I'd like us to build a low floor jack: a hydraulic one on wheels, pumped with a long handle. The buyers are small garages and track-day people with lowered cars. Their present jacks either don't go under the sill or take two people to get out of the van. It's rated 3 short tons (26.7 kN). It has to slide under a sill lift point 100 mm off the floor and take it to at least 440 mm. The saddle should be at least 100 mm across, turn freely, be kind to the car's paint, and stay within 3 degrees of level all the way. People misjudge how far they've rolled it in, so the full load will sometimes sit on the saddle's front or back edge.

One person works it. I want no more than 450 N on the handle at the rated load, and full height in 12 strokes or fewer with nothing on it. It must hold while the stands go in, and come down slowly under control from the handle end, wherever the handle happens to be. Empty, it should sink by itself. It should refuse to lift anything more than a quarter over its rating. One person also carries it, so aim for 25 kg. Packed for the van, nothing should be longer than 800 mm. It'll live on damp, gritty concrete.

Reckon on 3,000 a year. We're a workshop-equipment maker and build in batches, by hand. Our lathe takes nothing longer than about 450 mm, so keep that in mind.

The designer's answer:

**What the load does before it reaches the floor**

The worst place is the bottom of the lift, where the arm is nearly flat. The second case is the full load on the saddle's front edge, which tries to tip the saddle. At full height the load has moved back toward the rear wheels, so they are sized there.

**400 mm of lift from under 100 mm**

A vertical ram would need 340 mm of travel from a body less than 100 mm high, which means a stack of telescoping stages. I use a long arm worked by a horizontal ram. The arm is 360 mm between pivots and swings 76 degrees, taking the saddle from 92 to 496 mm.

With the saddle down, the load acts 351 mm ahead of the arm's axle and the ram pulls 82 mm below it: 26.7 × 351 / 82 = 114 kN. A 45 mm bore makes that 72 MPa. A 40 mm bore would need 91 MPa, and the piston cup is rated for 80.

**Pulling the arm, not pushing it**

A ram that pushed the arm's crank would have to lie wholly behind it. I run the power unit under the axle instead, through a tunnel in the arm. A crosshead on the ram's end pulls the crank forward through two links that reach 173 mm back. Pushing would move the unit back by those 173 mm, and the 694 mm body would become 867 mm, over the limit.

Each drive link carries 57 kN. Its weakest section is the front eye, 2 × 10 × 8 mm, at 356 MPa, so the links are 42CrMo4. They run slightly out of line with the ram and load it sideways with about 6 kN. A steel cross member let into both plates takes that at the cylinder's front end.

**A saddle that stays level**

Two levelling links form a parallelogram with the arm. They act 30.8 mm from the saddle seat's pivot at the bottom of the lift, and further off above it. With the load on the middle of the front rim, 58 mm ahead of the pivot, each link is pushed with 26.7 × 58 / 30.8 / 2 = 25 kN. A 10 × 24 mm link, pinned at both ends, would buckle sideways at about 31 kN. I therefore rivet both links to their common pin, which makes one stiff frame of them.

**Plates and cheeks**

The ram's thrust closes on itself inside the side plates, from keys on the valve block to the arm axle. Each 22 mm axle bore takes 61 kN, or 84 kN with the load on the front edge. In 10 mm plate that is 277 and 382 MPa of bearing pressure, so the plates are 7075-T6, at 2.1 kg each. Steel plate of half the thickness would weigh 2.9 kg and see 550 MPa even with the load centred.

The arm's cheeks are 12 mm 7075-T6. At the rear web screw an edge load gives 4.4 kNm on 13,500 mm³ plus 50 kN of pull on 1,300 mm², about 360 MPa. 6061-T6 yields at about 275.

**Few strokes empty, a bearable push loaded**

Full lift takes 192 mL. One 14 mm plunger with a 32 mm stroke gives 4.9 mL, so it needs 39 strokes. One plunger big enough for 12 strokes would ask 1 kN of the hand. I fit two, 14 and 25 mm, driven by one roller: together 20.6 mL, or 9.3 strokes. Above 2.7 MPa the large one spills to the tank. At the rated load the hand, 100 mm from the handle's end, pushes (11.0 + 1.3 + 0.3) kN × 32 / 1,128 = 357 N.

**Oil and lowering**

The rod's side of the cylinder is open to the reservoir, so the reservoir's level changes only by the rod's volume, 85 mL. That keeps the shell to 68 mm. The vent comes out at the bottom, so that it draws oil and no air.

Twisting the handle turns a release needle through a universal joint centred on the yoke's pivot, so it works at any handle angle. Half a turn lifts the needle 0.75 mm. Two springs pull the ram home.

**Making 3,000 a year**

- Plates, cheeks and links are laser-cut, with pivot holes cut small and finished to size. That suits flat parts with holes well in from the edges.
- The arm centre, yoke, saddle, seat and caster brackets are A356 castings, with draft, fillets and stock on the fitting faces.
- The valve block is forged 7075, because it holds 80 MPa. Its galleries are straight drillings. Balls and needle close on steel seats.
- The nose and arm web are sawn from extrusions.
- Pins, ram, cylinder and plungers are turned; wearing faces are hardened and ground.
- The handle's upper tube is 559 mm long, too long for the lathe, so its grip is ribs in the extrusion.

Casters, balls, seals, bushes, retaining rings, screws and the handle's snap button are bought.

**Building it from the inside out**

The valve block comes first: seats, balls, springs and plugs, then pumps, needle, cylinder, ram, reservoir and tank nut. The unit is filled, bled and its valves set while everything is in reach; only the overload valve's easing, not modelled yet, will have to be checked later, with the arm on. Tank support, crosshead, drive links and return springs follow, and the arm is built round the unit. The yoke and one side plate go on, then rods and nose, then the other plate. Wheels, casters, saddle, cover and handle finish it.

**Check against the brief**

- Rated load, 26.7 kN: to be tested. The ram lifts it at 72 MPa. Centred, it puts 61 kN × 33 mm / 6,280 mm³ = 320 MPa in the 40 mm arm axle. A 30 mm axle in bushes 40 mm long would see 61 × 38 / 2,650 = 875, above its yield.
- Height: met, 92 to 496 mm for 100 and 440. Only the front 220 mm of the jack is under 100 mm high, so it reaches sill points but not a cross-member far behind a low bumper.
- Saddle: met for width, 116 mm for 100, and for turning, though it turns only unloaded. Paint: met with the load well on the pad, **missed with the full load on the rim.** Flat rubber covers the whole top, 5 mm thick over the rim, which puts the lowered saddle at 92 mm. Aluminium lugs level with the pad would keep it at 89, but would press metal on a wide or off-centre lift point. The pad sees an estimated 7 MPa over the saddle bolt, where rubber lasts at about 5, so it is a wearing part. The full load on a quarter of the rim, 640 mm², would put some 40 MPa on it, eight times what rubber lasts at, and cut it through to the metal. A pad cut there must be replaced before the next lift; a harder one, of polyurethane, has still to be tried, and a broader rim worked out to bring the pressure down.
- Level: not shown for an edge load. About 0.4 mm of play over 30.8 mm is 0.7 degrees, and 3 degrees is 1.6 mm. How far such a load squeezes the links and bends the axle has to be added.
- Load on the front or back edge: to be tested. The arm axle sees 84 kN × 33 mm / 6,280 mm³ = 440 MPa if the bushes bear at their middle, and 640 at their inner ends; 42CrMo4 yields at about 650 in the bar of over 40 mm that the axle is turned from, so the second case is at its limit and the axle needs a stronger steel, such as 34CrNiMo6. A 30 mm axle in bushes 40 mm long would see 84 × 38 / 2,650 = 1,200. The axle's 22 mm ends see 84 × 5 / 1,045 = 400. The return springs pass close under the arm's hub, so the bushes are 30 mm long and sit outside them, at the same 70 MPa as longer ones on the thin axle. The arm's eyes reach 33 mm behind the axle's centre, which leaves 11 mm of wall; 28 mm would leave 6. A load on the saddle's side edge would put nearly all of it on one cheek: about 480 MPa, near yield. The brief doesn't ask for that, but it has to be tested.
- Hand force: to be tested. It is 357 N before friction, which may take up the other 93 N of the 450.
- Strokes: met, 10 of the 12 allowed.
- Holding and sinking empty: to be tested. The return springs' hooks see about 1,150 MPa at full height and may tire first; their fatigue life has to be worked out.
- Slow lowering: **missed.** Half a turn opens 2 mm² and passes 0.4 L/s under load, so the car is down in half a second. A pressure-compensated flow valve, set by test, must limit it and still let the empty jack sink. Its size and its place in the valve block have still to be worked out.
- Overload: met with the saddle down, where the valve opens at 112% of the rating. **Missed higher up:** the ram's leverage improves, and at full height the jack would lift about twice its rating. That would put some 1,300 kg on each caster, rated for 1,000. A cam on the arm must ease the valve's spring as it rises, to 1.25 × 40 = 50 MPa at most. The cam's curve and its way to the valve have still to be worked out.
- Mass: **missed.** I worked to 26.3 kg, already over the 25, and the pieces add up to an estimated 29.2. The steel cylinder, pins, links and tank support are the reason, and the arm axle alone weighs 1.7. Oil and the two valve changes come on top: would you take some 30 kg, or a lower rating?
- Packed length: met. The body is 694 mm and the handle halves 634 and 636, all under 800. The lower half comes out after one screw.
- Lathe limit: met. The longest turned piece, the front axle, is 266 mm, under the 450.
- Damp, grit: mostly painted, plated or blackened steel outside; to be tested. The plungers and the pump and return springs are still bare and need a coating. The ram and plungers need wipers, which aren't drawn yet. Fully lowered, the saddle seat clears the floor by only 4 mm, so grit and floor joints can catch it. A longer tank nut must stop the arm higher, within the 8 mm left under the sill.

Two local stresses are estimated near yield and need testing: the saddle bolt at the rated load, and the tank nut when a loaded ram is let right home.

**Before release**

The flow valve and the overload valve's cam aren't in the model that follows yet; both hold up its release, and so do the saddle's rim and pad, the other changes, sums and tests still open above, and your answer on the mass.

design.py (build123d, millimetres) builds the pieces and their assembly, and ends with product, the parts list, where each made piece names the folder of its shop programs. Its other words: bodies: what moves as one, the first standing still; joins: how the copies of a body hold; joints: a tree, each at 0 in the pose drawn; stops: copies that meet at the end of a range; loops: pins that close a linkage; followers: pushed along until they touch; rolls: how it runs on the floor; springs: their two ends; order: each copy with the way it comes from, and how far; show: about six seconds of the product at work; along: threaded on before the wire is fixed; seat: steadied by a rider; carries: the load of its use; yearly: how many are made in a year; spec: the ratings, loads, sizes and flows of such a product. Part 1 of 3:

FILE: design.py
"""Sizes are taken with x from the tail to the nose and y to the left; HEADING then turns the nose to the front."""
from math import atan2, cos, degrees, dist, radians, sin, sqrt, tan

from build123d import *


def polar(at, r, angle):
    return at[0] + r * cos(radians(angle)), at[1] + r * sin(radians(angle))


# ---- Frame. Places on the side plates are (x, z); outlines are (x, z, corner radius).
INNER, PLATE_T = 78, 10
OUTER = INNER + PLATE_T
LENGTH, PLATE_LOW, PLATE_HIGH, NOSE_HIGH = 668, 12, 170, 83
PLATE = [(0, 68, 4), (50, 68, 20), (54, PLATE_LOW, 8), (LENGTH, PLATE_LOW, 10), (LENGTH, NOSE_HIGH, 16),
         (550, NOSE_HIGH, 400), (366, 114, 300), (212, PLATE_HIGH, 200), (0, PLATE_HIGH, 30)]
PIVOT, AXLE, STUD = (24, 139), (203, 140), (230, 102)  # yoke, lift arm, levelling link
WHEEL_D, WHEEL_W, WHEEL_GAP, WHEEL_RIM = 66, 52, 2, 4.5
WHEEL_AT = (640, WHEEL_D / 2)
WHEEL_WEB, HUB_D, HUB_L, BUSH_D, FRONT_D = (16, 23), 38, 25, 28, 22
NOSE_SCREW, NOSE_WALL, NOSE_BACK = (634, 71), 3.5, 628
ROD_AT, SUPPORT_AT = (443, 21), (286.5, 26)
ROD_D, STOP_HEX, STOP_L, STOP_IN, STUD_IN = 12, 18, 14, 4, 5
SUPPORT_T, SUPPORT_BORE, SUPPORT_R, TENON_H, TENON_IN = 15, 46, 34, 12, 4
COVER_X, COVER_Z, COVER_T, COVER_SCREWS = (68, 166), (147, 168), 2, [(79, 155), (136, 155)]
BLOCK_SCREWS = [(70, 23), (88, 47)]
KEY_X, KEY_H, KEY_TOP = (100, 114), 4, 100  # the block's key takes the ram's thrust
BRACKET_Z, BRACKET_L, FOOT_T, BOSS_R, NUT_SEAT = (72, 112), 142, 10, 21, 90
CASTER_AT, CASTER_D, CASTER_TRAIL, CASTER_TURN = (53, 148), 50, 28, 15
BRACKET_SCREWS = [(x, z) for x in (9, 131) for z in (81, 103)]
CARRY_AT, CARRY_TILT, CARRY_SPAN, CARRY_REACH, CARRY_D, CARRY_R = (409, 53), -3, 190, 64, 14, 24
CARRY_SCREWS = [polar(CARRY_AT, s * CARRY_SPAN / 2, CARRY_TILT) for s in (-1, 1)]

# ---- Lift arm and saddle
TIP, LOW, LIFT = (556, 68), -1.8, 74.5  # the arm stands 1.8 degrees above its lowest
ARM_HALF, CHEEK_T = 53, 12
ARM_OUT = ARM_HALF + CHEEK_T
AXLE_D, JOURNAL_D, SPACER_D, TIP_D = 40, 22, 52, 20
ARM_BUSH, HUB_R, END_PLAY = (44, 30), 25, 0.8
CRANK_R, CRANK_ANGLE, CRANK_D, COLLAR_D = 98, -123, 30, 32
CRANK = polar(AXLE, CRANK_R, CRANK_ANGLE)
LINK_END = (TIP[0] + STUD[0] - AXLE[0], TIP[1] + STUD[1] - AXLE[1])  # closes the parallelogram
LINK_L, LINK_Y, LINK_T, LINK_W, LINK_EYES = dist(STUD, LINK_END), 66.5, 10, 24, (16, 15)
STUD_D, STUD_FLANGE, LINK_PIN_D, RIVET_D, RIVET_HEAD = 20, 28, 22, 18, 21
DRIVE_L, DRIVE_Y, DRIVE_T, DRIVE_W, DRIVE_EYES = 173, 44.5, 8, 26, (27, 25)
TIE_UP, TIE_BACK, TIE_LEG, TIE_W, TIE_T = 35, 16, 24, 16, 3
ARM_BACK = [(229, 170, 90), (181, 170, 28), (115, 36, 21)]
CENTRE_X, CENTRE_Z, DECK_T, NOTCH_Z = (336, 358), (42, 124), 10, 109
CHEEK = [*ARM_BACK, (370, 42, 200), (470, 37, 200), (573, 51, 16), (573, 85, 16), (486, 85, 150), (CENTRE_X[1], CENTRE_Z[1], 300)]
WINDOW_X, WINDOW_Y = (240, 282), (9.5, 38)
EAR_Y, RECESS_Z, SKIRT_Z, HOLLOW = 36, 87, 103, (350, 90)
CENTRE_SCREWS, WEB_SCREWS = [(250, 139), (348, 102)], [(432, 83), (496, 70)]
BEAD_R, WEB_T = 8, 6
SEAT_X, SEAT_Z, SEAT_HALF, SEAT_GAP, SEAT_LUG = (-49, 56), (6, 16), 52.5, 34, 15  # about the tip pin
SADDLE_AHEAD, SADDLE_D, SADDLE_BASE, SADDLE_FLOOR, SADDLE_H = 4, 116, 100, 9, 14
SWIVEL_D, SWIVEL_H, BOLT_HEAD, BOLT_POCKET = 20, 5.5, (27, 3), 40
PAD_D, PAD_T = 100, 10  # half of its thickness lies over the rim

# ---- Yoke and handle, measured from the pivot along the handle
LEAN, SWING = 6, 60
YOKE_T, YOKE_HALF, YOKE_LOW, YOKE_KNEE, YOKE_TOP, YOKE_NECK = 26, 77.5, -22, 32, 106, 24
ARCH_HALF, ARCH_TOP, SOCKET_R, COLLAR_H, SOCKET_D = 42, 22, 21.5, 8, 33.5
PIVOT_D, PIVOT_L, PIVOT_HEAD = 14, 20, 22
STOP_AT = polar(polar(PIVOT, (YOKE_T + STOP_HEX) / 2 + 0.1, LEAN), 15, LEAN + 90)
SLOPE_ANGLE = 45  # of the pumps and the release needle
ROLLER_ARM, ROLLER_D, ROLLER_L, ROLLER_PIN_D, LUG_Y = 32, 24, 87.4, 14, (44, 58)
ROLLER_AT = polar((0, 0), ROLLER_ARM, 270 - SLOPE_ANGLE - SWING / 2 - LEAN)
TUBE_D, LOWER_WALL, UPPER_WALL, RIBS, RIB_H = 33, 3, 2.5, 48, 0.3
FOOT_Z, JOINT_Z, TAPER_L, HANDLE_L = (31, 57), 665, 4, 1228
BUMPER_D, BUMPER_Z = 44, (137, 558)
KEEPER_Z, KEEPER_BOSS, FOOT_SPIGOT, COUPLING_L, HEX = 43, 25, 30, 70, 12
FORK_D, FORK_GAP, PRONG, THROAT, CROSS, DOWEL = 25, 15.4, 10, 15, 15, 4  # universal joint
FORK_END, SHANK_END, DRIVE_PIN_S, STEM_TOP = 46, 53, 37, 29
THRUST_Z, SHANK_D, BUTTON_D = 24, 15, 8  # the socket's floor, from here to the handle's foot, guides the upper fork

# ---- Power unit. The rated load asks 114 kN and 72 MPa with the saddle down, 60 MPa at mid lift and 40 at the top.
RAM_Z, BORE, ROD, CYLINDER_D, SHELL_D, SHELL_WALL = 54, 45, 30, 56, 68, 1.5
CROSSHEAD_D, CROSSHEAD_HALF, SPIGOT_D, SPIGOT_L, CROSSHEAD_FLAT, COTTER_D = 50, 44, 16, 12, 19, 4


def crosshead_x(lift):
    x, z = polar(AXLE, CRANK_R, CRANK_ANGLE + lift)
    return x + sqrt(DRIVE_L**2 - (z - RAM_Z) ** 2)


HOME_X, CROSSHEAD_X, TOP_X = crosshead_x(LOW), crosshead_x(0), crosshead_x(LIFT)
STROKE = TOP_X - HOME_X
SHELL_X, FRONT_X, BLOCK_X, BLOCK_Z, BLOCK_HALF, FRONT_R = 119, 125, (36, 118), (11, 102), 44, 39
CYLINDER_X, PISTON_L, NUT_THREAD, NUT_HEX, ROD_BUSH, FILL_X = (105, 271), 30, 48, 41, (34, 20), 150
NUT_X = (CYLINDER_X[0] + STROKE + PISTON_L, HOME_X - CROSSHEAD_FLAT)  # the piston stops on one end of the nut, the crosshead on the other
FLOOR_X, SUPPORT_X = CYLINDER_X[0] - 1.6, SUPPORT_AT[0] - SUPPORT_T / 2
RAM_X, RAM_L = CYLINDER_X[0] + CROSSHEAD_X - HOME_X, NUT_X[1] - CYLINDER_X[0]
WEAR_GROOVE, CUP_GROOVE, NUT_GROOVE, ROD_GROOVE, SHELL_GROOVE = 2, 15, 272.5, 275, 120.5  # where each groove begins
FACE_S, PORT_S, BODY_S, EDGE_S = 67, 90, (33, 88.5), 103.5  # along the slope, from the pivot
PUMP_OFF, PUMP_Y, PUMP_HEX_L, HEAD_T, PLUNGER_L, PLUNGER_GROOVE = 30, 19, 12, 5, 60, 52
POWER, FAST = (14, 24, 21), (25, 33, 30)
PUMP_STROKE = 2 * ROLLER_ARM * sin(radians(SWING / 2))
PLUNGER_S = (ROLLER_D - PUMP_STROKE) / 2
STEM_D, STEM_END, THREAD_S, NEEDLE_GROOVE, NEEDLE_D = 12, 78.5, (81, 87.5), 75, 4
NEEDLE_PITCH, NEEDLE_TURNS, OVERTRAVEL = 1.5, 2, 1.5  # it can follow a worn seat by the overtravel
NEEDLE_LIFT = NEEDLE_PITCH * NEEDLE_TURNS
VALVE_X, CHECK_Y, RELIEF_Y, TANK_R = 90, 16, 33, 31.5
CHECK_D, CHECK_Z, INLET_Z, MIDDLE_Z, DELIVERY_Z, RELIEF_Z, FEED_Z = 10, (38, 54), 43, 46.5, 58, 36, 27
EDGE_D, VALVE_SEAT_L, VALVE_SOCKET = 7, 12, (5, 4)  # a valve seat's cone closes on an edge in the block
INLET, OUTLET, RELIEF = (5.5, 4), (8, 6.5), (3, 2)  # ball, seat
OUTLET_LIFT, RELIEF_LIFT, GUIDE_NOSE, GUIDE_T, RELIEF_L, ADJUSTER_L = 3, 1.5, 4.5, 2, 28, 12
POST_X, POST_Y, POST_D, POST_L, POST_IN = 110, 27, 6, 20, 7
# Springs: wire, outside, active coils, free length. As drawn the overload valve opens at 80 MPa, the unloader at 2.7.
PUMP_SPRING, FAST_SPRING = (3, 31, 7, 78), (3.5, 41, 5, 78)
RELIEF_SPRING, UNLOADER_SPRING, RETURN_SPRING = (1.9, 9.6, 10, 36.6), (0.8, 7.5, 9, 33.5), (2, 16, 68, 163)
PUMP_SPRING_L = FACE_S - PLUNGER_S - HEAD_T
HOOKS = [(POST_X, BLOCK_Z[1] + POST_L - POST_IN - 3), (CROSSHEAD_X - TIE_BACK, RAM_Z + TIE_UP)]
RETURN_L = dist(*HOOKS) - POST_D / 2 - 1.3

PLAY, STOCK, DRAFT = 0.06, 2, 1.5  # running fit, machining stock on castings, their draft
POINT = tan(radians(31)) / 2  # length of a drill's point, in diameters
PITCH = {4: 0.7, 6: 1, 8: 1.25, 10: 1.5, 12: 1.75}
HEADING, SIDE = Rot(0, 0, -90), Rot(90, 0, 0)
SLOPE = Pos(PIVOT[0], 0, PIVOT[1]) * Rot(0, 90 + SLOPE_ANGLE, 0)
HANDLE = Pos(PIVOT[0], 0, PIVOT[1]) * Rot(0, -LEAN, 0)
RAM = Pos(0, 0, RAM_Z) * Rot(0, 90, 0)
X, Y, Z = Vector(1, 0, 0), Vector(0, 1, 0), Vector(0, 0, 1)
INTO = Vector(cos(radians(SLOPE_ANGLE)), 0, -sin(radians(SLOPE_ANGLE)))
CUT = Mode.SUBTRACT


def on_slope(off, y, s):
    return (SLOPE * Pos(off, y, s)).position


def seated(z, ball, seat):
    """Height of a ball's centre on the edge of its seat."""
    return z + sqrt(ball**2 - seat**2) / 2


ORIFICE_Z = VALVE_SEAT_L - VALVE_SOCKET[1] - 1 - POINT * (VALVE_SOCKET[0] - RELIEF[1])  # of a valve seat, above the block's edge
INLET_BALL, OUTLET_BALL, RELIEF_BALL = seated(INLET_Z, *INLET), seated(CHECK_Z[1], *OUTLET), seated(RELIEF_Z + ORIFICE_Z, *RELIEF)
INLET_LIFT = OUTLET_BALL - INLET_BALL - (INLET[0] + OUTLET[0]) / 2  # the outlet ball stops the inlet ball
GUIDE_Z = RELIEF_BALL + RELIEF[0] / 2
SPRING_Z = GUIDE_Z + GUIDE_NOSE + GUIDE_T
GASKET_T = 1.5
PLUG_L = BLOCK_Z[1] + GASKET_T - (OUTLET_BALL + OUTLET[0] / 2 + OUTLET_LIFT)


# ---- Sketches and holes
def outline(corners, plane=Plane.XY):
    """A polygon whose corners (x, y, radius) are rounded."""
    with BuildSketch(plane) as s:
        Polygon(*[c[:2] for c in corners], align=None)
        for x, y, *r in corners:
            if any(r):
                fillet(s.vertices().sort_by_distance((x, y, 0))[0], r[0])
    return s.sketch


def mirrored(corners):
    return corners + [(-x, *rest) for x, *rest in reversed(corners)]


def lengthwise(corners):
    return corners + [(x, -y) for x, y in reversed(corners)]


def half_section(outside, inside=None):
    """The section of a turned piece, from (diameter, z) along its outside and its bore."""
    inside = inside or [(0, outside[0][1]), (0, outside[-1][1])]
    return outline([(d / 2, *rest) for d, *rest in outside + inside[::-1]], Plane.XZ)


def barrel(d, z0, z1, c=0.5):
    """An outside with chamfered ends; with a negative c, a bore."""
    return [(d - 2 * c, z0), (d, z0 + abs(c)), (d, z1 - abs(c)), (d - 2 * c, z1)]


def two_ended(end):
    return [(d, -z, *r) for d, z, *r in reversed(end)] + end


def groove(d0, d1, z, width):
    """The section of a groove between two diameters, from z on."""
    return half_section([(d1, z), (d1, z + width)], [(d0, z), (d0, z + width)])


def hole(at, along, d, depth, **more):
    """A drilled hole; depth is that of the full diameter."""
    return dict(at=Vector(at), along=Vector(along).normalized(), d=d, depth=depth, **more)


def tapped(at, along, size, length, pitch=None, depth=None):
    pitch = pitch or PITCH[size]
    return hole(at, along, round(size - pitch + 0.01, 1), depth or length + 2 * pitch, tap=size, pitch=pitch, tap_depth=length)


def reamed(at, along, d, depth):
    return hole(at, along, round(d - (0.5 if d > 13 else 0.2), 1), depth, ream=d)


def drill(holes):
    """Cuts the holes in the piece that is being built."""
    for h in holes:
        d, tip = h["d"], h["depth"] + (0 if h.get("flat") else POINT * h["d"])
        mouth = [(d, -1)]
        if "ream" in h:
            mouth = [(h["ream"], -1), (h["ream"], h["depth"])]
        if "tap" in h:
            mouth = [(h["tap"], -1), (h["tap"], h["tap_depth"]), (d, h["tap_depth"])]
        if "countersink" in h:
            mouth[:1] = [(h["countersink"] + 2, -1), (mouth[0][0], (h["countersink"] - mouth[0][0]) / 2)]
        section = outline([(0, -1), *[(a / 2, z) for a, z in mouth], (d / 2, h["depth"]), (0, tip)], Plane.XZ)
        place = Plane(h["at"], z_dir=h["along"])
        revolve(place * section, Axis(h["at"], h["along"]), mode=CUT)


def hex_socket(top, key, depth):
    """Cuts a drilled and broached hexagon socket in the piece that is being built."""
    drill([hole((0, 0, top), -Z, key, depth + 1)])
    extrude(outline([polar((0, 0), (key + 0.1) / sqrt(3), 60 * k) for k in range(6)], Plane.XY.offset(top)), depth, -Z, mode=CUT)


def circlip_pin(d, half, clip, thick):
    """A pin with a groove for a DIN 471 ring outside each face at +-half."""
    with BuildPart() as p:
        revolve(half_section(barrel(d - PLAY, -half - 3, half + 3)))
        for z in (half, -half - thick - 0.1):
            revolve(groove(clip, d, z, thick + 0.1), mode=CUT)
    return p.part


def tube(d, bore, length):
    with BuildPart() as p:
        with BuildSketch():
            Circle(d / 2)
            Circle(bore / 2, mode=CUT)
        extrude(amount=length)
    return p.part


# ---- Frame
def plate_holes(hand):
    """Holes of the right (1) or left (-1) plate, whose inner face is z = 0."""
    def inside(spots):
        return [((*at, 0), hand * Z) for at in spots]
    t = PLATE_T + 4
    return [*[reamed(*h, d, t) for h, d in zip(inside([AXLE, WHEEL_AT]), (JOURNAL_D, FRONT_D))],
            *[tapped(*h, 16, t, 1.5) for h in inside([PIVOT])],
            *[tapped(*h, 8, t) for h in inside(BRACKET_SCREWS)],
            *[hole(*h, 10.5, t) for h in inside([STUD, *BLOCK_SCREWS])],
            *[hole(*h, 6.6, t) for h in inside([STOP_AT, SUPPORT_AT, ROD_AT])],
            *[hole(*h, d, deep, flat=True) for h, d, deep in zip(inside([STUD, STOP_AT]), (STUD_D, ROD_D), (STUD_IN, STOP_IN))],
            *[hole(*h, 4.5, t) for h in inside(COVER_SCREWS)],
            *[hole(*h, 9, t, countersink=18) for h in inside(CARRY_SCREWS)],
            hole((*NOSE_SCREW, hand * PLATE_T), -hand * Z, 6.6, t, countersink=13.5)]


KEYWAY = [(KEY_X[0] - 0.05, 0), (KEY_X[1] + 0.05, 0), (KEY_X[1] + 0.05, KEY_TOP + 7, 6), (KEY_X[0] - 0.05, KEY_TOP + 7, 6)]
MORTISE = (SUPPORT_T + 1, TENON_H + 0.06)  # for the tank support


def side_plate(hand):
    with BuildPart() as p:
        extrude(outline(PLATE), PLATE_T, hand * Z)
        extrude(outline(KEYWAY), KEY_H + 0.3, hand * Z, mode=CUT)
        with BuildSketch(), Locations(SUPPORT_AT):
            SlotCenterToCenter(*MORTISE)
        extrude(amount=hand * TENON_IN, mode=CUT)
        drill(plate_holes(hand))
    return p.part


def make_right_plate():
    return side_plate(1)


def make_left_plate():
    return side_plate(-1)


def nose_section():
    (x, z), r, front, top, w = WHEEL_AT, 16, LENGTH - 0.5, NOSE_HIGH - 1, NOSE_WALL
    sx, sz = NOSE_SCREW
    return [(NOSE_BACK, top, 1), (NOSE_BACK, sz - 7, 5), (sx + 7, sz - 7, 5), (sx + 7, top - w, 2), (front - w, top - w, 10),
            (front - w, z + 3, 3), (x + r, z + 3, 2), (x + r - 5, z + r, 10), (x - r, z + r, 15), (x - r, z - r, 15),
            (front, z - r, 5), (front, top, 15)]


NOSE_HOLES = [tapped((*NOSE_SCREW, s * INNER), -s * Z, 6, 14) for s in (-1, 1)]


def make_nose():
    with BuildPart() as p:
        with BuildSketch():
            add(outline(nose_section()))
            with Locations(WHEEL_AT):
                Circle(FRONT_D / 2 + 0.5, mode=CUT)
        extrude(amount=INNER, both=True)
        drill(NOSE_HOLES)
    return p.part


ROD_HOLES = [tapped((0, 0, s * INNER), -s * Z, 6, 14) for s in (-1, 1)]


def make_cross_rod():
    with BuildPart() as p:
        revolve(half_section(barrel(ROD_D, -INNER, INNER)))
        drill(ROD_HOLES)
    return p.part


SUPPORT_END, SUPPORT_UP = INNER + TENON_IN, RAM_Z - SUPPORT_AT[1]
SUPPORT_HOLES = [tapped((s * SUPPORT_END, 0, SUPPORT_T / 2), -s * X, 6, 17) for s in (-1, 1)]


def support_outline():
    h = TENON_H / 2
    with BuildSketch() as s:
        add(outline(mirrored([(SUPPORT_END, h), (SUPPORT_END, -h), (INNER - 10, -h), (SUPPORT_R, PLATE_LOW - SUPPORT_AT[1], 40)])))
        with Locations((0, SUPPORT_UP)):
            Circle(SUPPORT_R)
        fillet([v for v in s.vertices() if abs(v.Y - h) < 0.01 and abs(v.X) < SUPPORT_R], 4)
    return s.sketch


def make_tank_support():
    """The cross member that carries the power unit's front, and so the drive links' side force."""
    with BuildPart() as p:
        extrude(support_outline(), SUPPORT_T, Z)
        with Locations((0, SUPPORT_UP)):
            Hole(SUPPORT_BORE / 2)
        drill(SUPPORT_HOLES)
    return p.part


STOP_END, STOP_FACE = INNER + STOP_IN, INNER - 0.5
STOP_ROD = barrel(ROD_D - 0.1, -STOP_END, STOP_END)
STOP_HOLES = [tapped((0, 0, s * STOP_END), -s * Z, 6, 17) for s in (-1, 1)]


def make_stop_rod():
    """The upright yoke bears on the flats of its two hexagons; its ends are let into the plates."""
    with BuildPart() as p:
        revolve(half_section(STOP_ROD))
        with BuildSketch(Plane.XY.offset(-STOP_FACE), Plane.XY.offset(STOP_FACE - STOP_L)):
            RegularPolygon(STOP_HEX / 2, 6, major_radius=False)
        extrude(amount=STOP_L)
        drill(STOP_HOLES)
    return p.part


COVER_HOLES = [hole((x, s * INNER, z), -s * Y, 5.4, COVER_T + 2) for s in (-1, 1) for x, z in COVER_SCREWS]  # for clinch nuts


def make_cover():
    (low, top), t = COVER_Z, COVER_T
    with BuildPart() as p:
        section = mirrored([(INNER, top, 2 * t), (INNER, low), (INNER - t, low), (INNER - t, top - t, t)])
        extrude(outline(section, Plane.YZ.offset(COVER_X[0])), COVER_X[1] - COVER_X[0], X)
        drill(COVER_HOLES)
    return p.part


FRONT_HALF = OUTER + HUB_L + 1
FRONT_AXLE = [(FRONT_D - PLAY, FRONT_HALF - 0.5), (FRONT_D - 1, FRONT_HALF), (12, FRONT_HALF), (12, FRONT_HALF + 18), (10, FRONT_HALF + 19)]


def make_front_axle():
    with BuildPart() as p:
        revolve(half_section(two_ended(FRONT_AXLE)))
    return p.part

def wheel_casting():
    """Parted in the middle of the web; tread, bore and hub faces carry stock."""
    (w0, w1), k, rim = WHEEL_WEB, 2 * tan(radians(2)), WHEEL_D - 2 * WHEEL_RIM
    h0, h1, mid = 0.5 - WHEEL_GAP, 0.5 - WHEEL_GAP + HUB_L, sum(WHEEL_WEB) / 2
    with BuildPart() as p:
        revolve(half_section(
            [(HUB_D, h0 - 0.5), (HUB_D + k * w0, w0, 2), (rim - k * w0, w0, 2), (rim, 0, 1), (WHEEL_D + 1.2, 0), (WHEEL_D + 2.4, mid),
             (WHEEL_D + 1, WHEEL_W), (rim, WHEEL_W, 1), (rim - k * (WHEEL_W - w1), w1, 2), (HUB_D + 2, w1), (HUB_D, h1 + 0.5)],
            [(BUSH_D - 1, h0 - 0.5), (BUSH_D - 2.2, mid), (BUSH_D - 1.4, h1 + 0.5)]))
    return p.part


HUB_Z = (0.5 - WHEEL_GAP, 0.5 - WHEEL_GAP + HUB_L)


def make_front_wheel():
    with BuildPart() as p:
        add(wheel_casting())
        revolve(half_section([(WHEEL_D, HUB_Z[0]), *barrel(WHEEL_D, 0, WHEEL_W)[1:]], [(BUSH_D, HUB_Z[0]), (BUSH_D, WHEEL_W)]), mode=Mode.INTERSECT)
        revolve(groove(0, HUB_D + 3, HUB_Z[1], 2), mode=CUT)
    return p.part

def bracket_casting(hand):
    """A V round the caster's stem, parted at its underside; that and its feet, on y = 0, carry stock."""
    x, y, t, foot = CASTER_AT[0], CASTER_AT[1] - OUTER, FOOT_T + STOCK + 0.2, -STOCK - 0.5
    section = [(0, foot, 2), (33, foot, 2), (36, y - 22, 3), (x + 7, y - 20, 3), (102, foot, 8), (BRACKET_L, foot, 2), (BRACKET_L, t, 2), (111, t, 12),
               (x + 9, y + BOSS_R + 3, BOSS_R), (x - BOSS_R - 4, y + BOSS_R - 6, BOSS_R - 3), (19, t, 2), (0, t, 2)]
    with BuildPart() as p:
        extrude(outline(section, Plane.XY.offset(BRACKET_Z[0] - STOCK)), BRACKET_Z[1] - BRACKET_Z[0] + STOCK, Z, taper=1)
        fillet(p.faces().sort_by(Axis.Z)[-1].edges(), 1)
    return p.part if hand > 0 else p.part.mirror(Plane.XY)


def bracket_holes(hand):
    """The caster's stem with the pocket for its nut, and the screws with their spot faces."""
    stem, feet = (CASTER_AT[0], CASTER_AT[1] - OUTER, hand * BRACKET_Z[1]), [(x, FOOT_T + 3, hand * z) for x, z in BRACKET_SCREWS]
    return [hole(stem, -hand * Z, 27, BRACKET_Z[1] - NUT_SEAT, flat=True), hole(stem, -hand * Z, 12.5, BRACKET_Z[1] - BRACKET_Z[0] + 3),
            *[hole(at, -Y, 15, 3, flat=True) for at in feet], *[hole(at, -Y, 8.5, FOOT_T + 4) for at in feet]]


def caster_bracket(hand):
    with BuildPart() as p:
        add(bracket_casting(hand))
        split(bisect_by=Plane.XZ, keep=Keep.BOTTOM)
        split(bisect_by=Plane((0, 0, hand * BRACKET_Z[0]), z_dir=hand * Z))
        drill(bracket_holes(hand))
    return p.part


def make_left_bracket():
    return caster_bracket(1)


def make_right_bracket():
    return caster_bracket(-1)


CARRY_HOLES = [tapped((s * CARRY_SPAN / 2, 0, 0), Z, 8, 18) for s in (-1, 1)]


def make_carry_handle():
    x = CARRY_SPAN / 2
    with BuildPart() as p:
        with BuildLine(Plane.XZ):
            FilletPolyline((-x, 0), (-x, CARRY_REACH), (x, CARRY_REACH), (x, 0), radius=CARRY_R)
        with BuildSketch(), Locations((-x, 0)):
            Circle(CARRY_D / 2)
        sweep()
        drill(CARRY_HOLES)
    return p.part


# ---- Lift arm
ARM_BORES = [(AXLE, ARM_BUSH[0]), (CRANK, CRANK_D)]
CHEEK_HOLES = [reamed((*TIP, 0), Z, TIP_D, CHEEK_T + 3),
               *[hole((*at, 0), Z, 10.5, CHEEK_T + 1) for at in CENTRE_SCREWS], *[hole((*at, 0), Z, 8.5, CHEEK_T + 1) for at in WEB_SCREWS]]


def make_arm_cheek():
    with BuildPart() as p:
        extrude(outline(CHEEK), CHEEK_T, Z)
        for at, d in ARM_BORES:
            with Locations(at):
                Hole(d / 2)
        drill(CHEEK_HOLES)
    return p.part


def under_deck(x):
    (x0, z0, _), x1, z1 = ARM_BACK[0], CENTRE_X[1], CENTRE_Z[1]
    return x, z0 + (z1 - z0) * (x - x0) / (x1 - x0) - DECK_T


HUB_LOW = AXLE[1] - HUB_R
CENTRE = [*ARM_BACK, (200, ARM_BACK[2][1], 22), (240, SKIRT_Z, 20), (CENTRE_X[0], SKIRT_Z, 4), (CENTRE_X[0], HOLLOW[1], 4), (*HOLLOW, 4),
          (HOLLOW[0], CENTRE_Z[0], 3), (CENTRE_X[1], CENTRE_Z[0], 3), (CENTRE_X[1], CENTRE_Z[1], 2)]
TUNNEL = [(110, 15), (CENTRE_X[0] + 1, 15), (*under_deck(CENTRE_X[0] + 1), 4), (*under_deck(AXLE[0] + HUB_R), 4),
          (AXLE[0] + HUB_R, HUB_LOW, 21), (AXLE[0] - HUB_R, HUB_LOW, 21), (AXLE[0] - HUB_R, 165), (110, 165)]
RECESS = [(110, 15), (260, 15), (260, RECESS_Z), (110, RECESS_Z)]  # for the drive links
RECESS_Y = DRIVE_Y - 0.5
CENTRE_HOLES = [tapped((*at, s * ARM_HALF), -s * Z, 10, 21) for s in (-1, 1) for at in CENTRE_SCREWS]
BUSH_SEATS = [hole((*AXLE, s * ARM_HALF), -s * Z, ARM_BUSH[0], ARM_HALF - ARM_OUT + ARM_BUSH[1] + 0.5, flat=True) for s in (-1, 1)]
ARM_TOP = ARM_BACK[0][1]
NIPPLE_HOLE = tapped((AXLE[0], ARM_TOP, 0), -Y, 6, ARM_TOP - AXLE[1] - AXLE_D / 2 + 1)  # greases the axle between its bushes


def centre_body(half):
    """The centre's side view, drafted from the middle out to +-half."""
    with BuildPart() as p:
        extrude(outline(CENTRE), half, both=True, taper=1)
    return p.part


def centre_core():
    """The tunnel over the power unit, and the two pointed windows."""
    (x0, x1), (y0, y1), end = WINDOW_X, WINDOW_Y, CENTRE_X[1] + 12
    with BuildPart() as p:
        extrude(outline(TUNNEL), EAR_Y, both=True)
        for s in (-1, 1):
            window = outline([(x0, s * y1, 2.5), (x1, s * y0, 6), (end, s * y0), (end, s * y1)], Plane((0, NOTCH_Z, 0), X, -Y))
            extrude(window, PLATE_HIGH - NOTCH_Z + 10, Y)
    return p.part


def make_arm_centre():
    with BuildPart() as p:
        add(centre_body(ARM_HALF))
        add(centre_core(), mode=CUT)
        for s in (-1, 1):
            extrude(outline(RECESS, Plane.XY.offset(s * RECESS_Y)), ARM_HALF, s * Z, mode=CUT)
        for at, d in [(AXLE, AXLE_D + 1), *ARM_BORES[1:]]:  # between the bushes the hub only clears the axle
            with Locations(at):
                Cylinder(d / 2, 4 * ARM_HALF, mode=CUT)
        drill([*CENTRE_HOLES, *BUSH_SEATS, NIPPLE_HOLE])
    return p.part


WEB_L = dist(*WEB_SCREWS)
WEB_HOLES = [tapped((x, 0, s * ARM_HALF), -s * Z, 8, 17) for s in (-1, 1) for x in (0, WEB_L)]


def web_section():
    with BuildSketch() as s:
        with Locations((0, 0), (WEB_L, 0)):
            Circle(BEAD_R)
        Rectangle(WEB_L, WEB_T, align=(Align.MIN, Align.CENTER))
        fillet([v for v in s.vertices() if abs(abs(v.Y) - WEB_T / 2) < 0.01], 2)
    return s.sketch


def make_arm_web():
    with BuildPart() as p:
        extrude(web_section(), ARM_HALF, both=True)
        drill(WEB_HOLES)
    return p.part


ARM_AXLE = [(AXLE_D - PLAY, INNER - 0.5), (AXLE_D - 1, INNER), (JOURNAL_D - 0.03, INNER), (JOURNAL_D - 0.03, OUTER - 1),
            (JOURNAL_D - 1, OUTER - 0.5), (18, OUTER - 0.5), (18, OUTER + 18), (16, OUTER + 19)]
AXLE_RELIEF = (15.8, 19, OUTER - 0.5, 3)
SPACER_L = INNER - ARM_OUT - END_PLAY


def make_arm_axle():
    with BuildPart() as p:
        revolve(half_section(two_ended(ARM_AXLE)))
        relief = revolve(groove(*AXLE_RELIEF), mode=CUT)
        mirror(relief, Plane.XY, mode=CUT)
    return p.part


def make_axle_spacer():
    with BuildPart() as p:
        revolve(half_section(barrel(SPACER_D, 0, SPACER_L), [(AXLE_D + 1, 0), (AXLE_D + 1, SPACER_L)]))
    return p.part


CRANK_PIN = [(CRANK_D - 1, EAR_Y), (CRANK_D - PLAY, EAR_Y + 0.5), (CRANK_D - PLAY, RECESS_Y + 0.2), (COLLAR_D - PLAY, RECESS_Y + 0.2),
             (COLLAR_D - PLAY, ARM_HALF), (CRANK_D + 0.06, ARM_HALF), (CRANK_D + 0.06, ARM_OUT - 1), (CRANK_D - 1, ARM_OUT)]


def make_crank_pin():
    """The drive link turns on its collar, which is trapped between the cheek and the centre's ear."""
    with BuildPart() as p:
        revolve(half_section(CRANK_PIN))
    return p.part


def link_outline(length, width, eyes):
    with BuildSketch() as s:
        for x, r in zip((0, length), eyes):
            with Locations((x, 0)):
                Circle(r)
        Rectangle(length, width, align=(Align.MIN, Align.CENTER))
        fillet([v for v in s.vertices() if abs(abs(v.Y) - width / 2) < 0.01], 20)
    return s.sketch


def drive_outline():
    """The front eye has a tab for the tie."""
    with BuildSketch() as s:
        add(link_outline(DRIVE_L, DRIVE_W, DRIVE_EYES))
        SlotCenterPoint((DRIVE_L, TIE_UP / 2), (DRIVE_L, TIE_UP), TIE_W)
        fillet([v for v in s.vertices() if abs(abs(v.X - DRIVE_L) - TIE_W / 2) < 0.01 and v.Y < TIE_UP - 1], 4)
    return s.sketch


DRIVE_BORES, TAB_HOLE = [((0, 0), COLLAR_D), ((DRIVE_L, 0), CRANK_D)], tapped((DRIVE_L, TIE_UP, DRIVE_T), -Z, 6, DRIVE_T + 3)
LINK_HOLES = [reamed((0, 0, LINK_T), -Z, STUD_D, LINK_T + 3), reamed((LINK_L, 0, LINK_T), -Z, RIVET_D, LINK_T + 3) | {"countersink": RIVET_HEAD}]


def make_drive_link():
    with BuildPart() as p:
        extrude(drive_outline(), DRIVE_T, Z)
        for at, d in DRIVE_BORES:
            with Locations(at):
                Hole(d / 2)
        drill([TAB_HOLE])
    return p.part


TIE_HOLES = [*[hole((0, s * DRIVE_Y, TIE_BACK), -s * Y, 6.6, TIE_T + 2) for s in (-1, 1)], *[hole((0, s * POST_Y, 0), Z, 4, TIE_T + 2) for s in (-1, 1)]]


def make_link_tie():
    """It keeps both drive links on the crosshead, and the return springs hook into it."""
    t = TIE_T
    with BuildPart() as p:
        extrude(outline(mirrored([(DRIVE_Y, 0, 2 * t), (DRIVE_Y, TIE_LEG), (DRIVE_Y - t, TIE_LEG), (DRIVE_Y - t, t, t)]), Plane.YZ), TIE_W / 2, both=True)
        drill(TIE_HOLES)
    return p.part


def make_levelling_link():
    with BuildPart() as p:
        extrude(link_outline(LINK_L, LINK_W, LINK_EYES), LINK_T, Z)
        drill(LINK_HOLES)
    return p.part


LINK_OUT = LINK_Y + LINK_T
STUD_Z = (0.5 - STUD_IN, INNER - LINK_OUT - 0.2, INNER - LINK_Y + 0.2)  # its end in the plate, its flange and its tip
LINK_STUD = [*barrel(STUD_D - PLAY, STUD_Z[0], 0)[:2], (STUD_D - PLAY, 0), (STUD_FLANGE, 0), (STUD_FLANGE, STUD_Z[1]),
             (STUD_D - PLAY, STUD_Z[1]), *barrel(STUD_D - PLAY, 0, STUD_Z[2])[2:]]
STUD_HOLE = tapped((0, 0, STUD_Z[0]), Z, 10, STUD_Z[2] - STUD_Z[0] + 3)


def make_link_stud():
    """The link turns on it; it is let into the plate, so that its screw takes no shear."""
    with BuildPart() as p:
        revolve(half_section(LINK_STUD))
        drill([STUD_HOLE])
    return p.part


LINK_PIN = [(LINK_PIN_D - PLAY, LINK_Y - 0.5), (LINK_PIN_D - 1, LINK_Y), (RIVET_D + 0.04, LINK_Y), (RIVET_D + 0.04, LINK_OUT - (RIVET_HEAD - RIVET_D) / 2)]


def make_link_pin():
    """Its journal is hardened; its soft ends are riveted flush into both levelling links, which makes one stiff frame of them."""
    with BuildPart() as p:
        revolve(half_section(two_ended([*LINK_PIN, (RIVET_HEAD, LINK_OUT)])))
    return p.part


SEAT_EYE = (LINK_END[0] - TIP[0], LINK_END[1] - TIP[1])
SWIVEL_TOP = SEAT_Z[1] + SWIVEL_H
SEAT_HOLES = [*[reamed((x, SEAT_HALF, z), -Y, d, 2 * SEAT_HALF + 3) for (x, z), d in (((0, 0), TIP_D), (SEAT_EYE, LINK_PIN_D))],
              tapped((SADDLE_AHEAD, 0, SWIVEL_TOP), -Z, 8, SWIVEL_TOP - 4)]


def seat_casting():
    """A table on two walls and a rib round its pin, parted under the table; its top and sides carry stock."""
    (x0, x1), (z0, z1), ex, low, half = SEAT_X, SEAT_Z, SEAT_EYE[0], SEAT_EYE[1] - SEAT_LUG, SEAT_HALF + STOCK + 0.7
    table = outline([(x0, -half, 28), (x1, -half, 12), (x1, half, 12), (x0, half, 28)], Plane.XY.offset(z0))
    with BuildPart() as p:
        extrude(outline([(x0 + 3, z0), (ex - 8, low, SEAT_LUG), (ex + 19, low, SEAT_LUG), (x1 - 6, z0)], Plane.XZ), half, both=True)
        with BuildPart(mode=CUT):
            extrude(outline(mirrored([(SEAT_GAP - 0.6, z0, 2), (SEAT_GAP + 0.7, low - 1)]), Plane.YZ), x1, both=True)
            extrude(outline([(x0, z1), (x0, -15), (12, -15, 12), (22, z0, 3), (x1, z0), (x1, z1)], Plane.XZ), half, both=True, mode=CUT)
        extrude(table, z0 - low + 1, -Z, taper=1.2, mode=Mode.INTERSECT)
        extrude(table, z1 - z0 + STOCK, Z, taper=3)
        fillet(p.faces().sort_by(Axis.Z)[-1].edges(), 8)
        with BuildSketch(Plane.XY.offset(z1)), Locations((SADDLE_AHEAD, 0)):
            Circle(SWIVEL_D / 2 + 6)
        extrude(amount=SWIVEL_H + STOCK, taper=3)
        fillet([e for e in p.edges(Select.LAST) if abs(e.center().Z - z1 - STOCK) < 0.01], 2)
    return p.part


def make_saddle_seat():
    """The saddle turns on the spigot on its table."""
    with BuildPart() as p:
        with Locations((SADDLE_AHEAD, 0, SEAT_Z[1])):
            Box(200, 2 * SEAT_HALF, 200, align=(Align.CENTER, Align.CENTER, Align.MAX))
            Cylinder(SWIVEL_D / 2 - 0.1, 2 * SWIVEL_H)
        add(seat_casting(), mode=Mode.INTERSECT)
        drill(SEAT_HOLES)
    return p.part


SEAT_PIN, ROLLER_PIN = (TIP_D, ARM_OUT + END_PLAY, 19, 1.2), (ROLLER_PIN_D, LUG_Y[1] + 0.2, 13.4, 1)


def make_seat_pin():
    return circlip_pin(*SEAT_PIN)


def saddle_casting():
    """A dish with a rounded rim, parted at its widest; the base carries stock."""
    mid, top = SADDLE_FLOOR - 1, SADDLE_H
    with BuildPart() as p:
        revolve(half_section([(SADDLE_BASE - 3, -1.5), (SADDLE_D, mid - 1, 2), (SADDLE_D, mid), (SADDLE_D - 0.6, top, 1),
                              (PAD_D + 0.4, top, 1), (PAD_D, SADDLE_FLOOR, 2)]))
    return p.part


BOLT_SEAT = SWIVEL_H - 0.3


def make_saddle():
    with BuildPart() as p:
        add(saddle_casting())
        split(bisect_by=Plane.XY)
        with Locations((0, 0, SADDLE_FLOOR)):
            CounterBoreHole(SWIVEL_D / 2, BOLT_POCKET / 2, SADDLE_FLOOR - BOLT_SEAT)
    return p.part


SADDLE_BOLT, BOLT_RELIEF = [(6.5, -10.5), (8, -9.75), (8, 0)], (6.2, 9, -2, 2)


def make_saddle_bolt():
    with BuildPart() as p:
        revolve(half_section(SADDLE_BOLT))
        revolve(groove(*BOLT_RELIEF), mode=CUT)
        with BuildSketch():
            RegularPolygon(BOLT_HEAD[0] / 2, 6, major_radius=False)
        extrude(amount=BOLT_HEAD[1])
    return p.part


def make_pad():
    """It is held in the dish and reaches over the rim, so that no metal meets the car."""
    rim = SADDLE_H - SADDLE_FLOOR
    with BuildPart() as p:
        revolve(half_section([(PAD_D + 1.6, 0, 2), (PAD_D + 1.9, rim), (SADDLE_D, rim), (SADDLE_D, PAD_T, 1)]))
    return p.part


# ---- Yoke and handle
LUG_ROOT = 17  # the lugs' flanks are milled down to here
YOKE_HOLES = [*[reamed((0, s * YOKE_HALF, 0), -s * Y, PIVOT_D, PIVOT_L + 3) for s in (-1, 1)],
              reamed((ROLLER_AT[0], LUG_Y[1], ROLLER_AT[1]), -Y, ROLLER_PIN_D, 2 * LUG_Y[1] + 3),
              hole((-KEEPER_BOSS - STOCK, 0, KEEPER_Z), X, 22, STOCK, flat=True), tapped((-KEEPER_BOSS, 0, KEEPER_Z), X, 8, 12),
              hole((0, 0, YOKE_TOP), -Z, SOCKET_D, YOKE_TOP - FOOT_Z[0], flat=True), hole((0, 0, YOKE_TOP), -Z, SHANK_D + 0.5, YOKE_TOP - ARCH_TOP + 1),
              hole((0, 0, ARCH_TOP), Z, FORK_D + 3, THRUST_Z - ARCH_TOP, flat=True)]


def yoke_casting():
    """Parted in the plane of its two axes; its flanks and top carry stock."""
    half, top, (rx, rz) = YOKE_HALF + STOCK, YOKE_TOP + STOCK, ROLLER_AT
    front = mirrored([(YOKE_NECK, top, 2), (half, YOKE_KNEE - STOCK, 6), (half, YOKE_LOW, 5), (ARCH_HALF - 1, YOKE_LOW, 2), (ARCH_HALF - 1, ARCH_TOP, 10)])
    with BuildPart() as p:
        extrude(outline(front, Plane.YZ), YOKE_T / 2, both=True, taper=DRAFT)
        collar = YOKE_TOP - COLLAR_H
        revolve(half_section([(2 * SOCKET_R, ARCH_TOP + 1), (2 * SOCKET_R, collar - 1), (2 * SOCKET_R + 3, collar), (2 * SOCKET_R + 3, top - 0.5)],
                             [(0, ARCH_TOP + 0.3), (0, top)]))
        fillet([e for e in p.edges().filter_by(Axis.Z) if abs(e.center().Y) < SOCKET_R and e.length > YOKE_T], 3)
        for s in (-1, 1):  # roller lugs
            with BuildPart(mode=Mode.ADD):
                extrude(outline([(0, rz - 16), (0, rz + 22), (rx - 14, rz + 14, 13), (rx - 14, rz - 14.5, 13)], Plane.XZ), half, both=True)
                y0, y1 = LUG_Y[0] - STOCK - 1, LUG_Y[1] + STOCK + 1
                extrude(outline([(0, s * y0), (0, s * y1), (rx - 15, s * (y1 - 1.2)), (rx - 15, s * (y0 + 1.2))]), 40, both=True, mode=Mode.INTERSECT)
        with BuildSketch(Plane.YZ), Locations((0, KEEPER_Z)):  # keeper screw's boss
            Circle(10)
        extrude(amount=-KEEPER_BOSS - STOCK, taper=3)
    return p.part


def make_yoke():
    with BuildPart() as p:
        add(yoke_casting())
        with Locations((0, 0, YOKE_TOP)):
            Box(200, 2 * YOKE_HALF, 200, align=(Align.CENTER, Align.CENTER, Align.MAX), mode=Mode.INTERSECT)
        with BuildSketch(Plane.YZ.offset(-LUG_ROOT)):
            Rectangle(2 * YOKE_HALF, 2 * ARCH_TOP)
            with GridLocations(sum(LUG_Y), 0, 2, 1):
                Rectangle(LUG_Y[1] - LUG_Y[0], 2 * ARCH_TOP, mode=CUT)
        extrude(amount=-ROLLER_ARM, mode=CUT)
        drill(YOKE_HOLES)
    return p.part


PIVOT_THREAD, PIVOT_SOCKET, PIVOT_RELIEF = PLATE_T + 3, (8, 5), (13.8, 17, -3, 3)
YOKE_PIVOT = [(PIVOT_D - 2, -PIVOT_THREAD - PIVOT_L), (PIVOT_D - PLAY, 1 - PIVOT_THREAD - PIVOT_L), (PIVOT_D - PLAY, -PIVOT_THREAD),
              (16, 1 - PIVOT_THREAD), (16, 0), (PIVOT_HEAD, 0)]
PIVOT_DOME = [(PIVOT_HEAD, 0), (PIVOT_HEAD, 4.5, 5), (11, 7.5)]


def make_yoke_pivot():
    with BuildPart() as p:
        revolve(half_section(YOKE_PIVOT + PIVOT_DOME[1:]))
        revolve(groove(*PIVOT_RELIEF), mode=CUT)
        hex_socket(PIVOT_DOME[-1][1], *PIVOT_SOCKET)
    return p.part


def make_roller():
    with BuildPart() as p:
        revolve(half_section(barrel(ROLLER_D, -ROLLER_L / 2, ROLLER_L / 2), [(ROLLER_PIN_D, -ROLLER_L / 2), (ROLLER_PIN_D, ROLLER_L / 2)]))
    return p.part


def make_roller_pin():
    return circlip_pin(*ROLLER_PIN)


LOWER_BORE, UPPER_BORE, UPPER_Z = TUBE_D - 2 * LOWER_WALL, TUBE_D - 2 * UPPER_WALL, JOINT_Z + TAPER_L
FOOT_PIN_Z, LOCK_Z, UPPER_PIN_Z, SPRING_PIN = FOOT_Z[1] + FOOT_SPIGOT / 2, JOINT_Z - 35, JOINT_Z + 35, 5


def cross_hole(z, d=SPRING_PIN):
    return hole((-TUBE_D / 2, 0, z), X, d, TUBE_D + 1)


LOWER_HOLES = [cross_hole(FOOT_PIN_Z), hole((-TUBE_D / 2, 0, LOCK_Z), X, BUTTON_D + 0.2, LOWER_WALL + 2)]
BUTTON_ROOM = hole((0, 0, JOINT_Z - COUPLING_L), Z, 19, 45)  # for the snap button that locks the two halves
COUPLING_HOLES = [hole((-LOWER_BORE / 2, 0, LOCK_Z), X, BUTTON_D + 0.2, 7), hole((-UPPER_BORE / 2, 0, UPPER_PIN_Z), X, SPRING_PIN, 18)]
UPPER_HOLES = [hole((-TUBE_D / 2, 0, UPPER_PIN_Z), X, SPRING_PIN, UPPER_WALL + 2)]

def make_lower_tube():
    with BuildPart() as p:
        add(Pos(0, 0, FOOT_Z[1]) * tube(TUBE_D, LOWER_BORE, JOINT_Z - FOOT_Z[1]))
        drill(LOWER_HOLES)
    return p.part


def grip_section():
    with BuildSketch() as s:
        Polygon(*[polar((0, 0), TUBE_D / 2 - RIB_H * (k % 2), 180 * k / RIBS) for k in range(2 * RIBS)], align=None)
        Circle(UPPER_BORE / 2, mode=CUT)
    return s.sketch


def make_upper_tube():
    with BuildPart() as p:
        extrude(Pos(0, 0, UPPER_Z) * grip_section(), HANDLE_L - UPPER_Z, Z)
        drill(UPPER_HOLES)
    return p.part


COUPLING = [(LOWER_BORE - 3, JOINT_Z - COUPLING_L), (LOWER_BORE - 0.3, JOINT_Z - COUPLING_L + 2), (LOWER_BORE - 0.3, JOINT_Z), (TUBE_D - 3, JOINT_Z),
            (TUBE_D, UPPER_Z), (UPPER_BORE - 0.3, UPPER_Z), (UPPER_BORE - 0.3, JOINT_Z + COUPLING_L - 1), (UPPER_BORE - 2, JOINT_Z + COUPLING_L)]


def make_coupling():
    with BuildPart() as p:
        revolve(half_section(COUPLING))
        drill([BUTTON_ROOM, *COUPLING_HOLES])
    return p.part


FOOT_TOP = FOOT_Z[1] + FOOT_SPIGOT

FOOT = [(TUBE_D - 2, FOOT_Z[0]), (TUBE_D, FOOT_Z[0] + 1), (TUBE_D, FOOT_Z[1]), (LOWER_BORE - 0.3, FOOT_Z[1]), (LOWER_BORE - 0.3, FOOT_TOP - 1), (LOWER_BORE - 2, FOOT_TOP)]
FOOT_GROOVE, FOOT_BORE = (25, KEEPER_Z - 4.3, 8.6), (20, FOOT_Z[1] - 2 + POINT * 8)
FOOT_MOUTH = [(HEX + 6, FOOT_Z[0]), (HEX, FOOT_Z[0] + 4)]  # it leads the upper fork in


def make_handle_foot():
    with BuildPart() as p:
        revolve(half_section(FOOT, [*FOOT_MOUTH, (HEX, FOOT_Z[1] - 2), FOOT_BORE, (FOOT_BORE[0], FOOT_TOP)]))
        revolve(groove(FOOT_GROOVE[0], TUBE_D, *FOOT_GROOVE[1:]), mode=CUT)
        with BuildSketch(Plane.XY.offset(FOOT_Z[0])):
            RegularPolygon(HEX / 2 + 0.1, 6, major_radius=False)
        extrude(amount=FOOT_Z[1] - FOOT_Z[0], mode=CUT)
        drill([cross_hole(FOOT_PIN_Z)])
    return p.part


def make_bumper():
    return tube(BUMPER_D, TUBE_D - 1, BUMPER_Z[1] - BUMPER_Z[0])


FORK_HOLE = reamed((FORK_D / 2, 0, 0), -X, DOWEL - 0.02, FORK_D + 2)
UPPER_FORK = [(FORK_D, -PRONG / 2), (FORK_D, THRUST_Z - 0.5), (SHANK_D, THRUST_Z - 0.5), (SHANK_D, SHANK_END - 3), (HEX - 3, SHANK_END)]
LOWER_FORK = [(FORK_D, -PRONG / 2), (FORK_D, 22), (20, 25), (20, FORK_END)]
LOWER_FORK_HOLES = [FORK_HOLE, reamed((10, 0, DRIVE_PIN_S), -X, DOWEL - 0.02, 22)]
STEM_HOLE = hole((0, 0, FORK_END), -Z, STEM_D + 0.1, FORK_END - THROAT + 1)


def fork(profile):
    with BuildPart() as p:
        revolve(half_section(profile))
        with BuildSketch(Plane.XY.offset(THROAT)):
            Rectangle(2 * FORK_D, 2 * FORK_D)
            with GridLocations(FORK_GAP + FORK_D / 3, 0, 2, 1):
                Rectangle(FORK_D / 3, PRONG, mode=CUT)
        extrude(amount=-THROAT - PRONG, mode=CUT)
    return p.part


def make_upper_fork():
    """Its shoulder bears under the yoke's socket, so that the drive pin is a firm stop for the needle."""
    with BuildPart() as p:
        add(fork(UPPER_FORK))
        with BuildSketch(Plane.XY.offset(FOOT_Z[0])):
            Circle(FORK_D / 2)
            RegularPolygon(HEX / 2 - 0.05, 6, major_radius=False, rotation=90, mode=CUT)
        extrude(amount=SHANK_END, mode=CUT)
        drill([FORK_HOLE])
    return p.part


def make_lower_fork():
    with BuildPart() as p:
        add(fork(LOWER_FORK))
        drill([STEM_HOLE, *LOWER_FORK_HOLES])
    return p.part


CROSS_HOLES = [hole(CROSS / 2 * way, -way, DOWEL + 0.1, CROSS + 1) for way in (X, Y)]


def make_cross():
    with BuildPart() as p:
        Box(CROSS, CROSS, PRONG)
        drill(CROSS_HOLES)
    return p.part


# ---- Power unit
def gallery(floor, end, d):
    """Drilled from the pumps' face, down a pump's bore and through its floor."""
    along = (Vector(end) - floor).normalized()
    start = floor - along * ((PORT_S - FACE_S) / along.dot(INTO))
    return hole(start, along, d, (Vector(end) - start).length + 3)


def seat_holes(at, along, start, edge, depth):
    """The thread for a valve seat, from start on, and the smaller hole whose edge it closes on."""
    deep = edge - POINT * (8.5 - EDGE_D)
    return [tapped(at, along, 10, deep - 2.3, depth=deep) | {"start": start}, hole(at, along, EDGE_D, depth)]


def block_holes():
    top, tank, face = BLOCK_Z[1], SHELL_X - VALVE_X, on_slope(0, 0, FACE_S)
    stem, chamber = STEM_END + OVERTRAVEL + 0.5 - FACE_S, top - RELIEF_Z - VALVE_SEAT_L
    holes = [reamed(face, INTO, STEM_D, stem) | {"countersink": STEM_D + 2},  # release valve
             *seat_holes(face, INTO, stem, EDGE_S - FACE_S, (FLOOR_X - face.X) / INTO.X + 4),
             tapped((VALVE_X, 0, top), -Z, 6, 9, depth=top - (PIVOT[1] + PIVOT[0] - VALVE_X) - 4),  # its way back to the tank
             hole((SHELL_X, 0, RAM_Z + TANK_R), -X, 4, tank)]
    for s, (_, thread, _) in ((-1, POWER), (1, FAST)):
        check, relief = (VALVE_X, s * CHECK_Y, top), (VALVE_X, s * RELIEF_Y, top)
        sump = Vector(SHELL_X, *polar((0, RAM_Z), TANK_R, s * 15 - 90))  # the pumps suck from the bottom of the tank
        suction = Vector(VALVE_X, s * CHECK_Y, FEED_Z) - sump
        holes += [tapped(check, -Z, 12, 17, depth=top - CHECK_Z[1] - 1),  # check balls, one above the other
                  reamed(check, -Z, CHECK_D, top - CHECK_Z[0]) | {"flat": True},
                  hole(check, -Z, EDGE_D, top - FEED_Z),
                  hole(sump, suction, 4, suction.length),
                  hole((FLOOR_X, s * CHECK_Y, DELIVERY_Z), -X, 4, FLOOR_X - VALVE_X),
                  tapped(on_slope(PUMP_OFF, s * PUMP_Y, FACE_S), INTO, thread, 20.7, 1.5, PORT_S - FACE_S) | {"flat": True},  # pump
                  gallery(on_slope(PUMP_OFF - 3, s * CHECK_Y, PORT_S), (VALVE_X - CHECK_D / 2, s * CHECK_Y, MIDDLE_Z), 5),
                  tapped(relief, -Z, 12, 28, depth=chamber),  # overload and unloader valves
                  *seat_holes(relief, -Z, chamber, top - RELIEF_Z, top - FEED_Z),
                  gallery(on_slope(PUMP_OFF + 3, s * (PUMP_Y + 3), PORT_S), (VALVE_X - EDGE_D / 2, s * RELIEF_Y, FEED_Z), 6),
                  hole((SHELL_X, s * TANK_R, SPRING_Z), -X, 4, tank),
                  hole((POST_X, s * POST_Y, top), -Z, POST_D, POST_IN + 1),
                  *[tapped((x, s * INNER, z), -s * Y, 10, 22) for x, z in BLOCK_SCREWS]]
    return holes


SEAL_SEAT = [(BORE + 4.5, CYLINDER_X[0]), (BORE + 4.5, FLOOR_X)]  # the cylinder's end seats on the block round it, and squeezes the O-ring by 20%
SOCKET = [(SHELL_D + 0.5, FRONT_X), (SHELL_D + 0.5, SHELL_X), (CYLINDER_D, SHELL_X), (CYLINDER_D, CYLINDER_X[0]), *SEAL_SEAT]
SOCKET_SEAL, SOCKET_RELIEF = (0, SHELL_D + 4, SHELL_GROOVE, 3), (0, CYLINDER_D + 0.5, CYLINDER_X[0], 3)
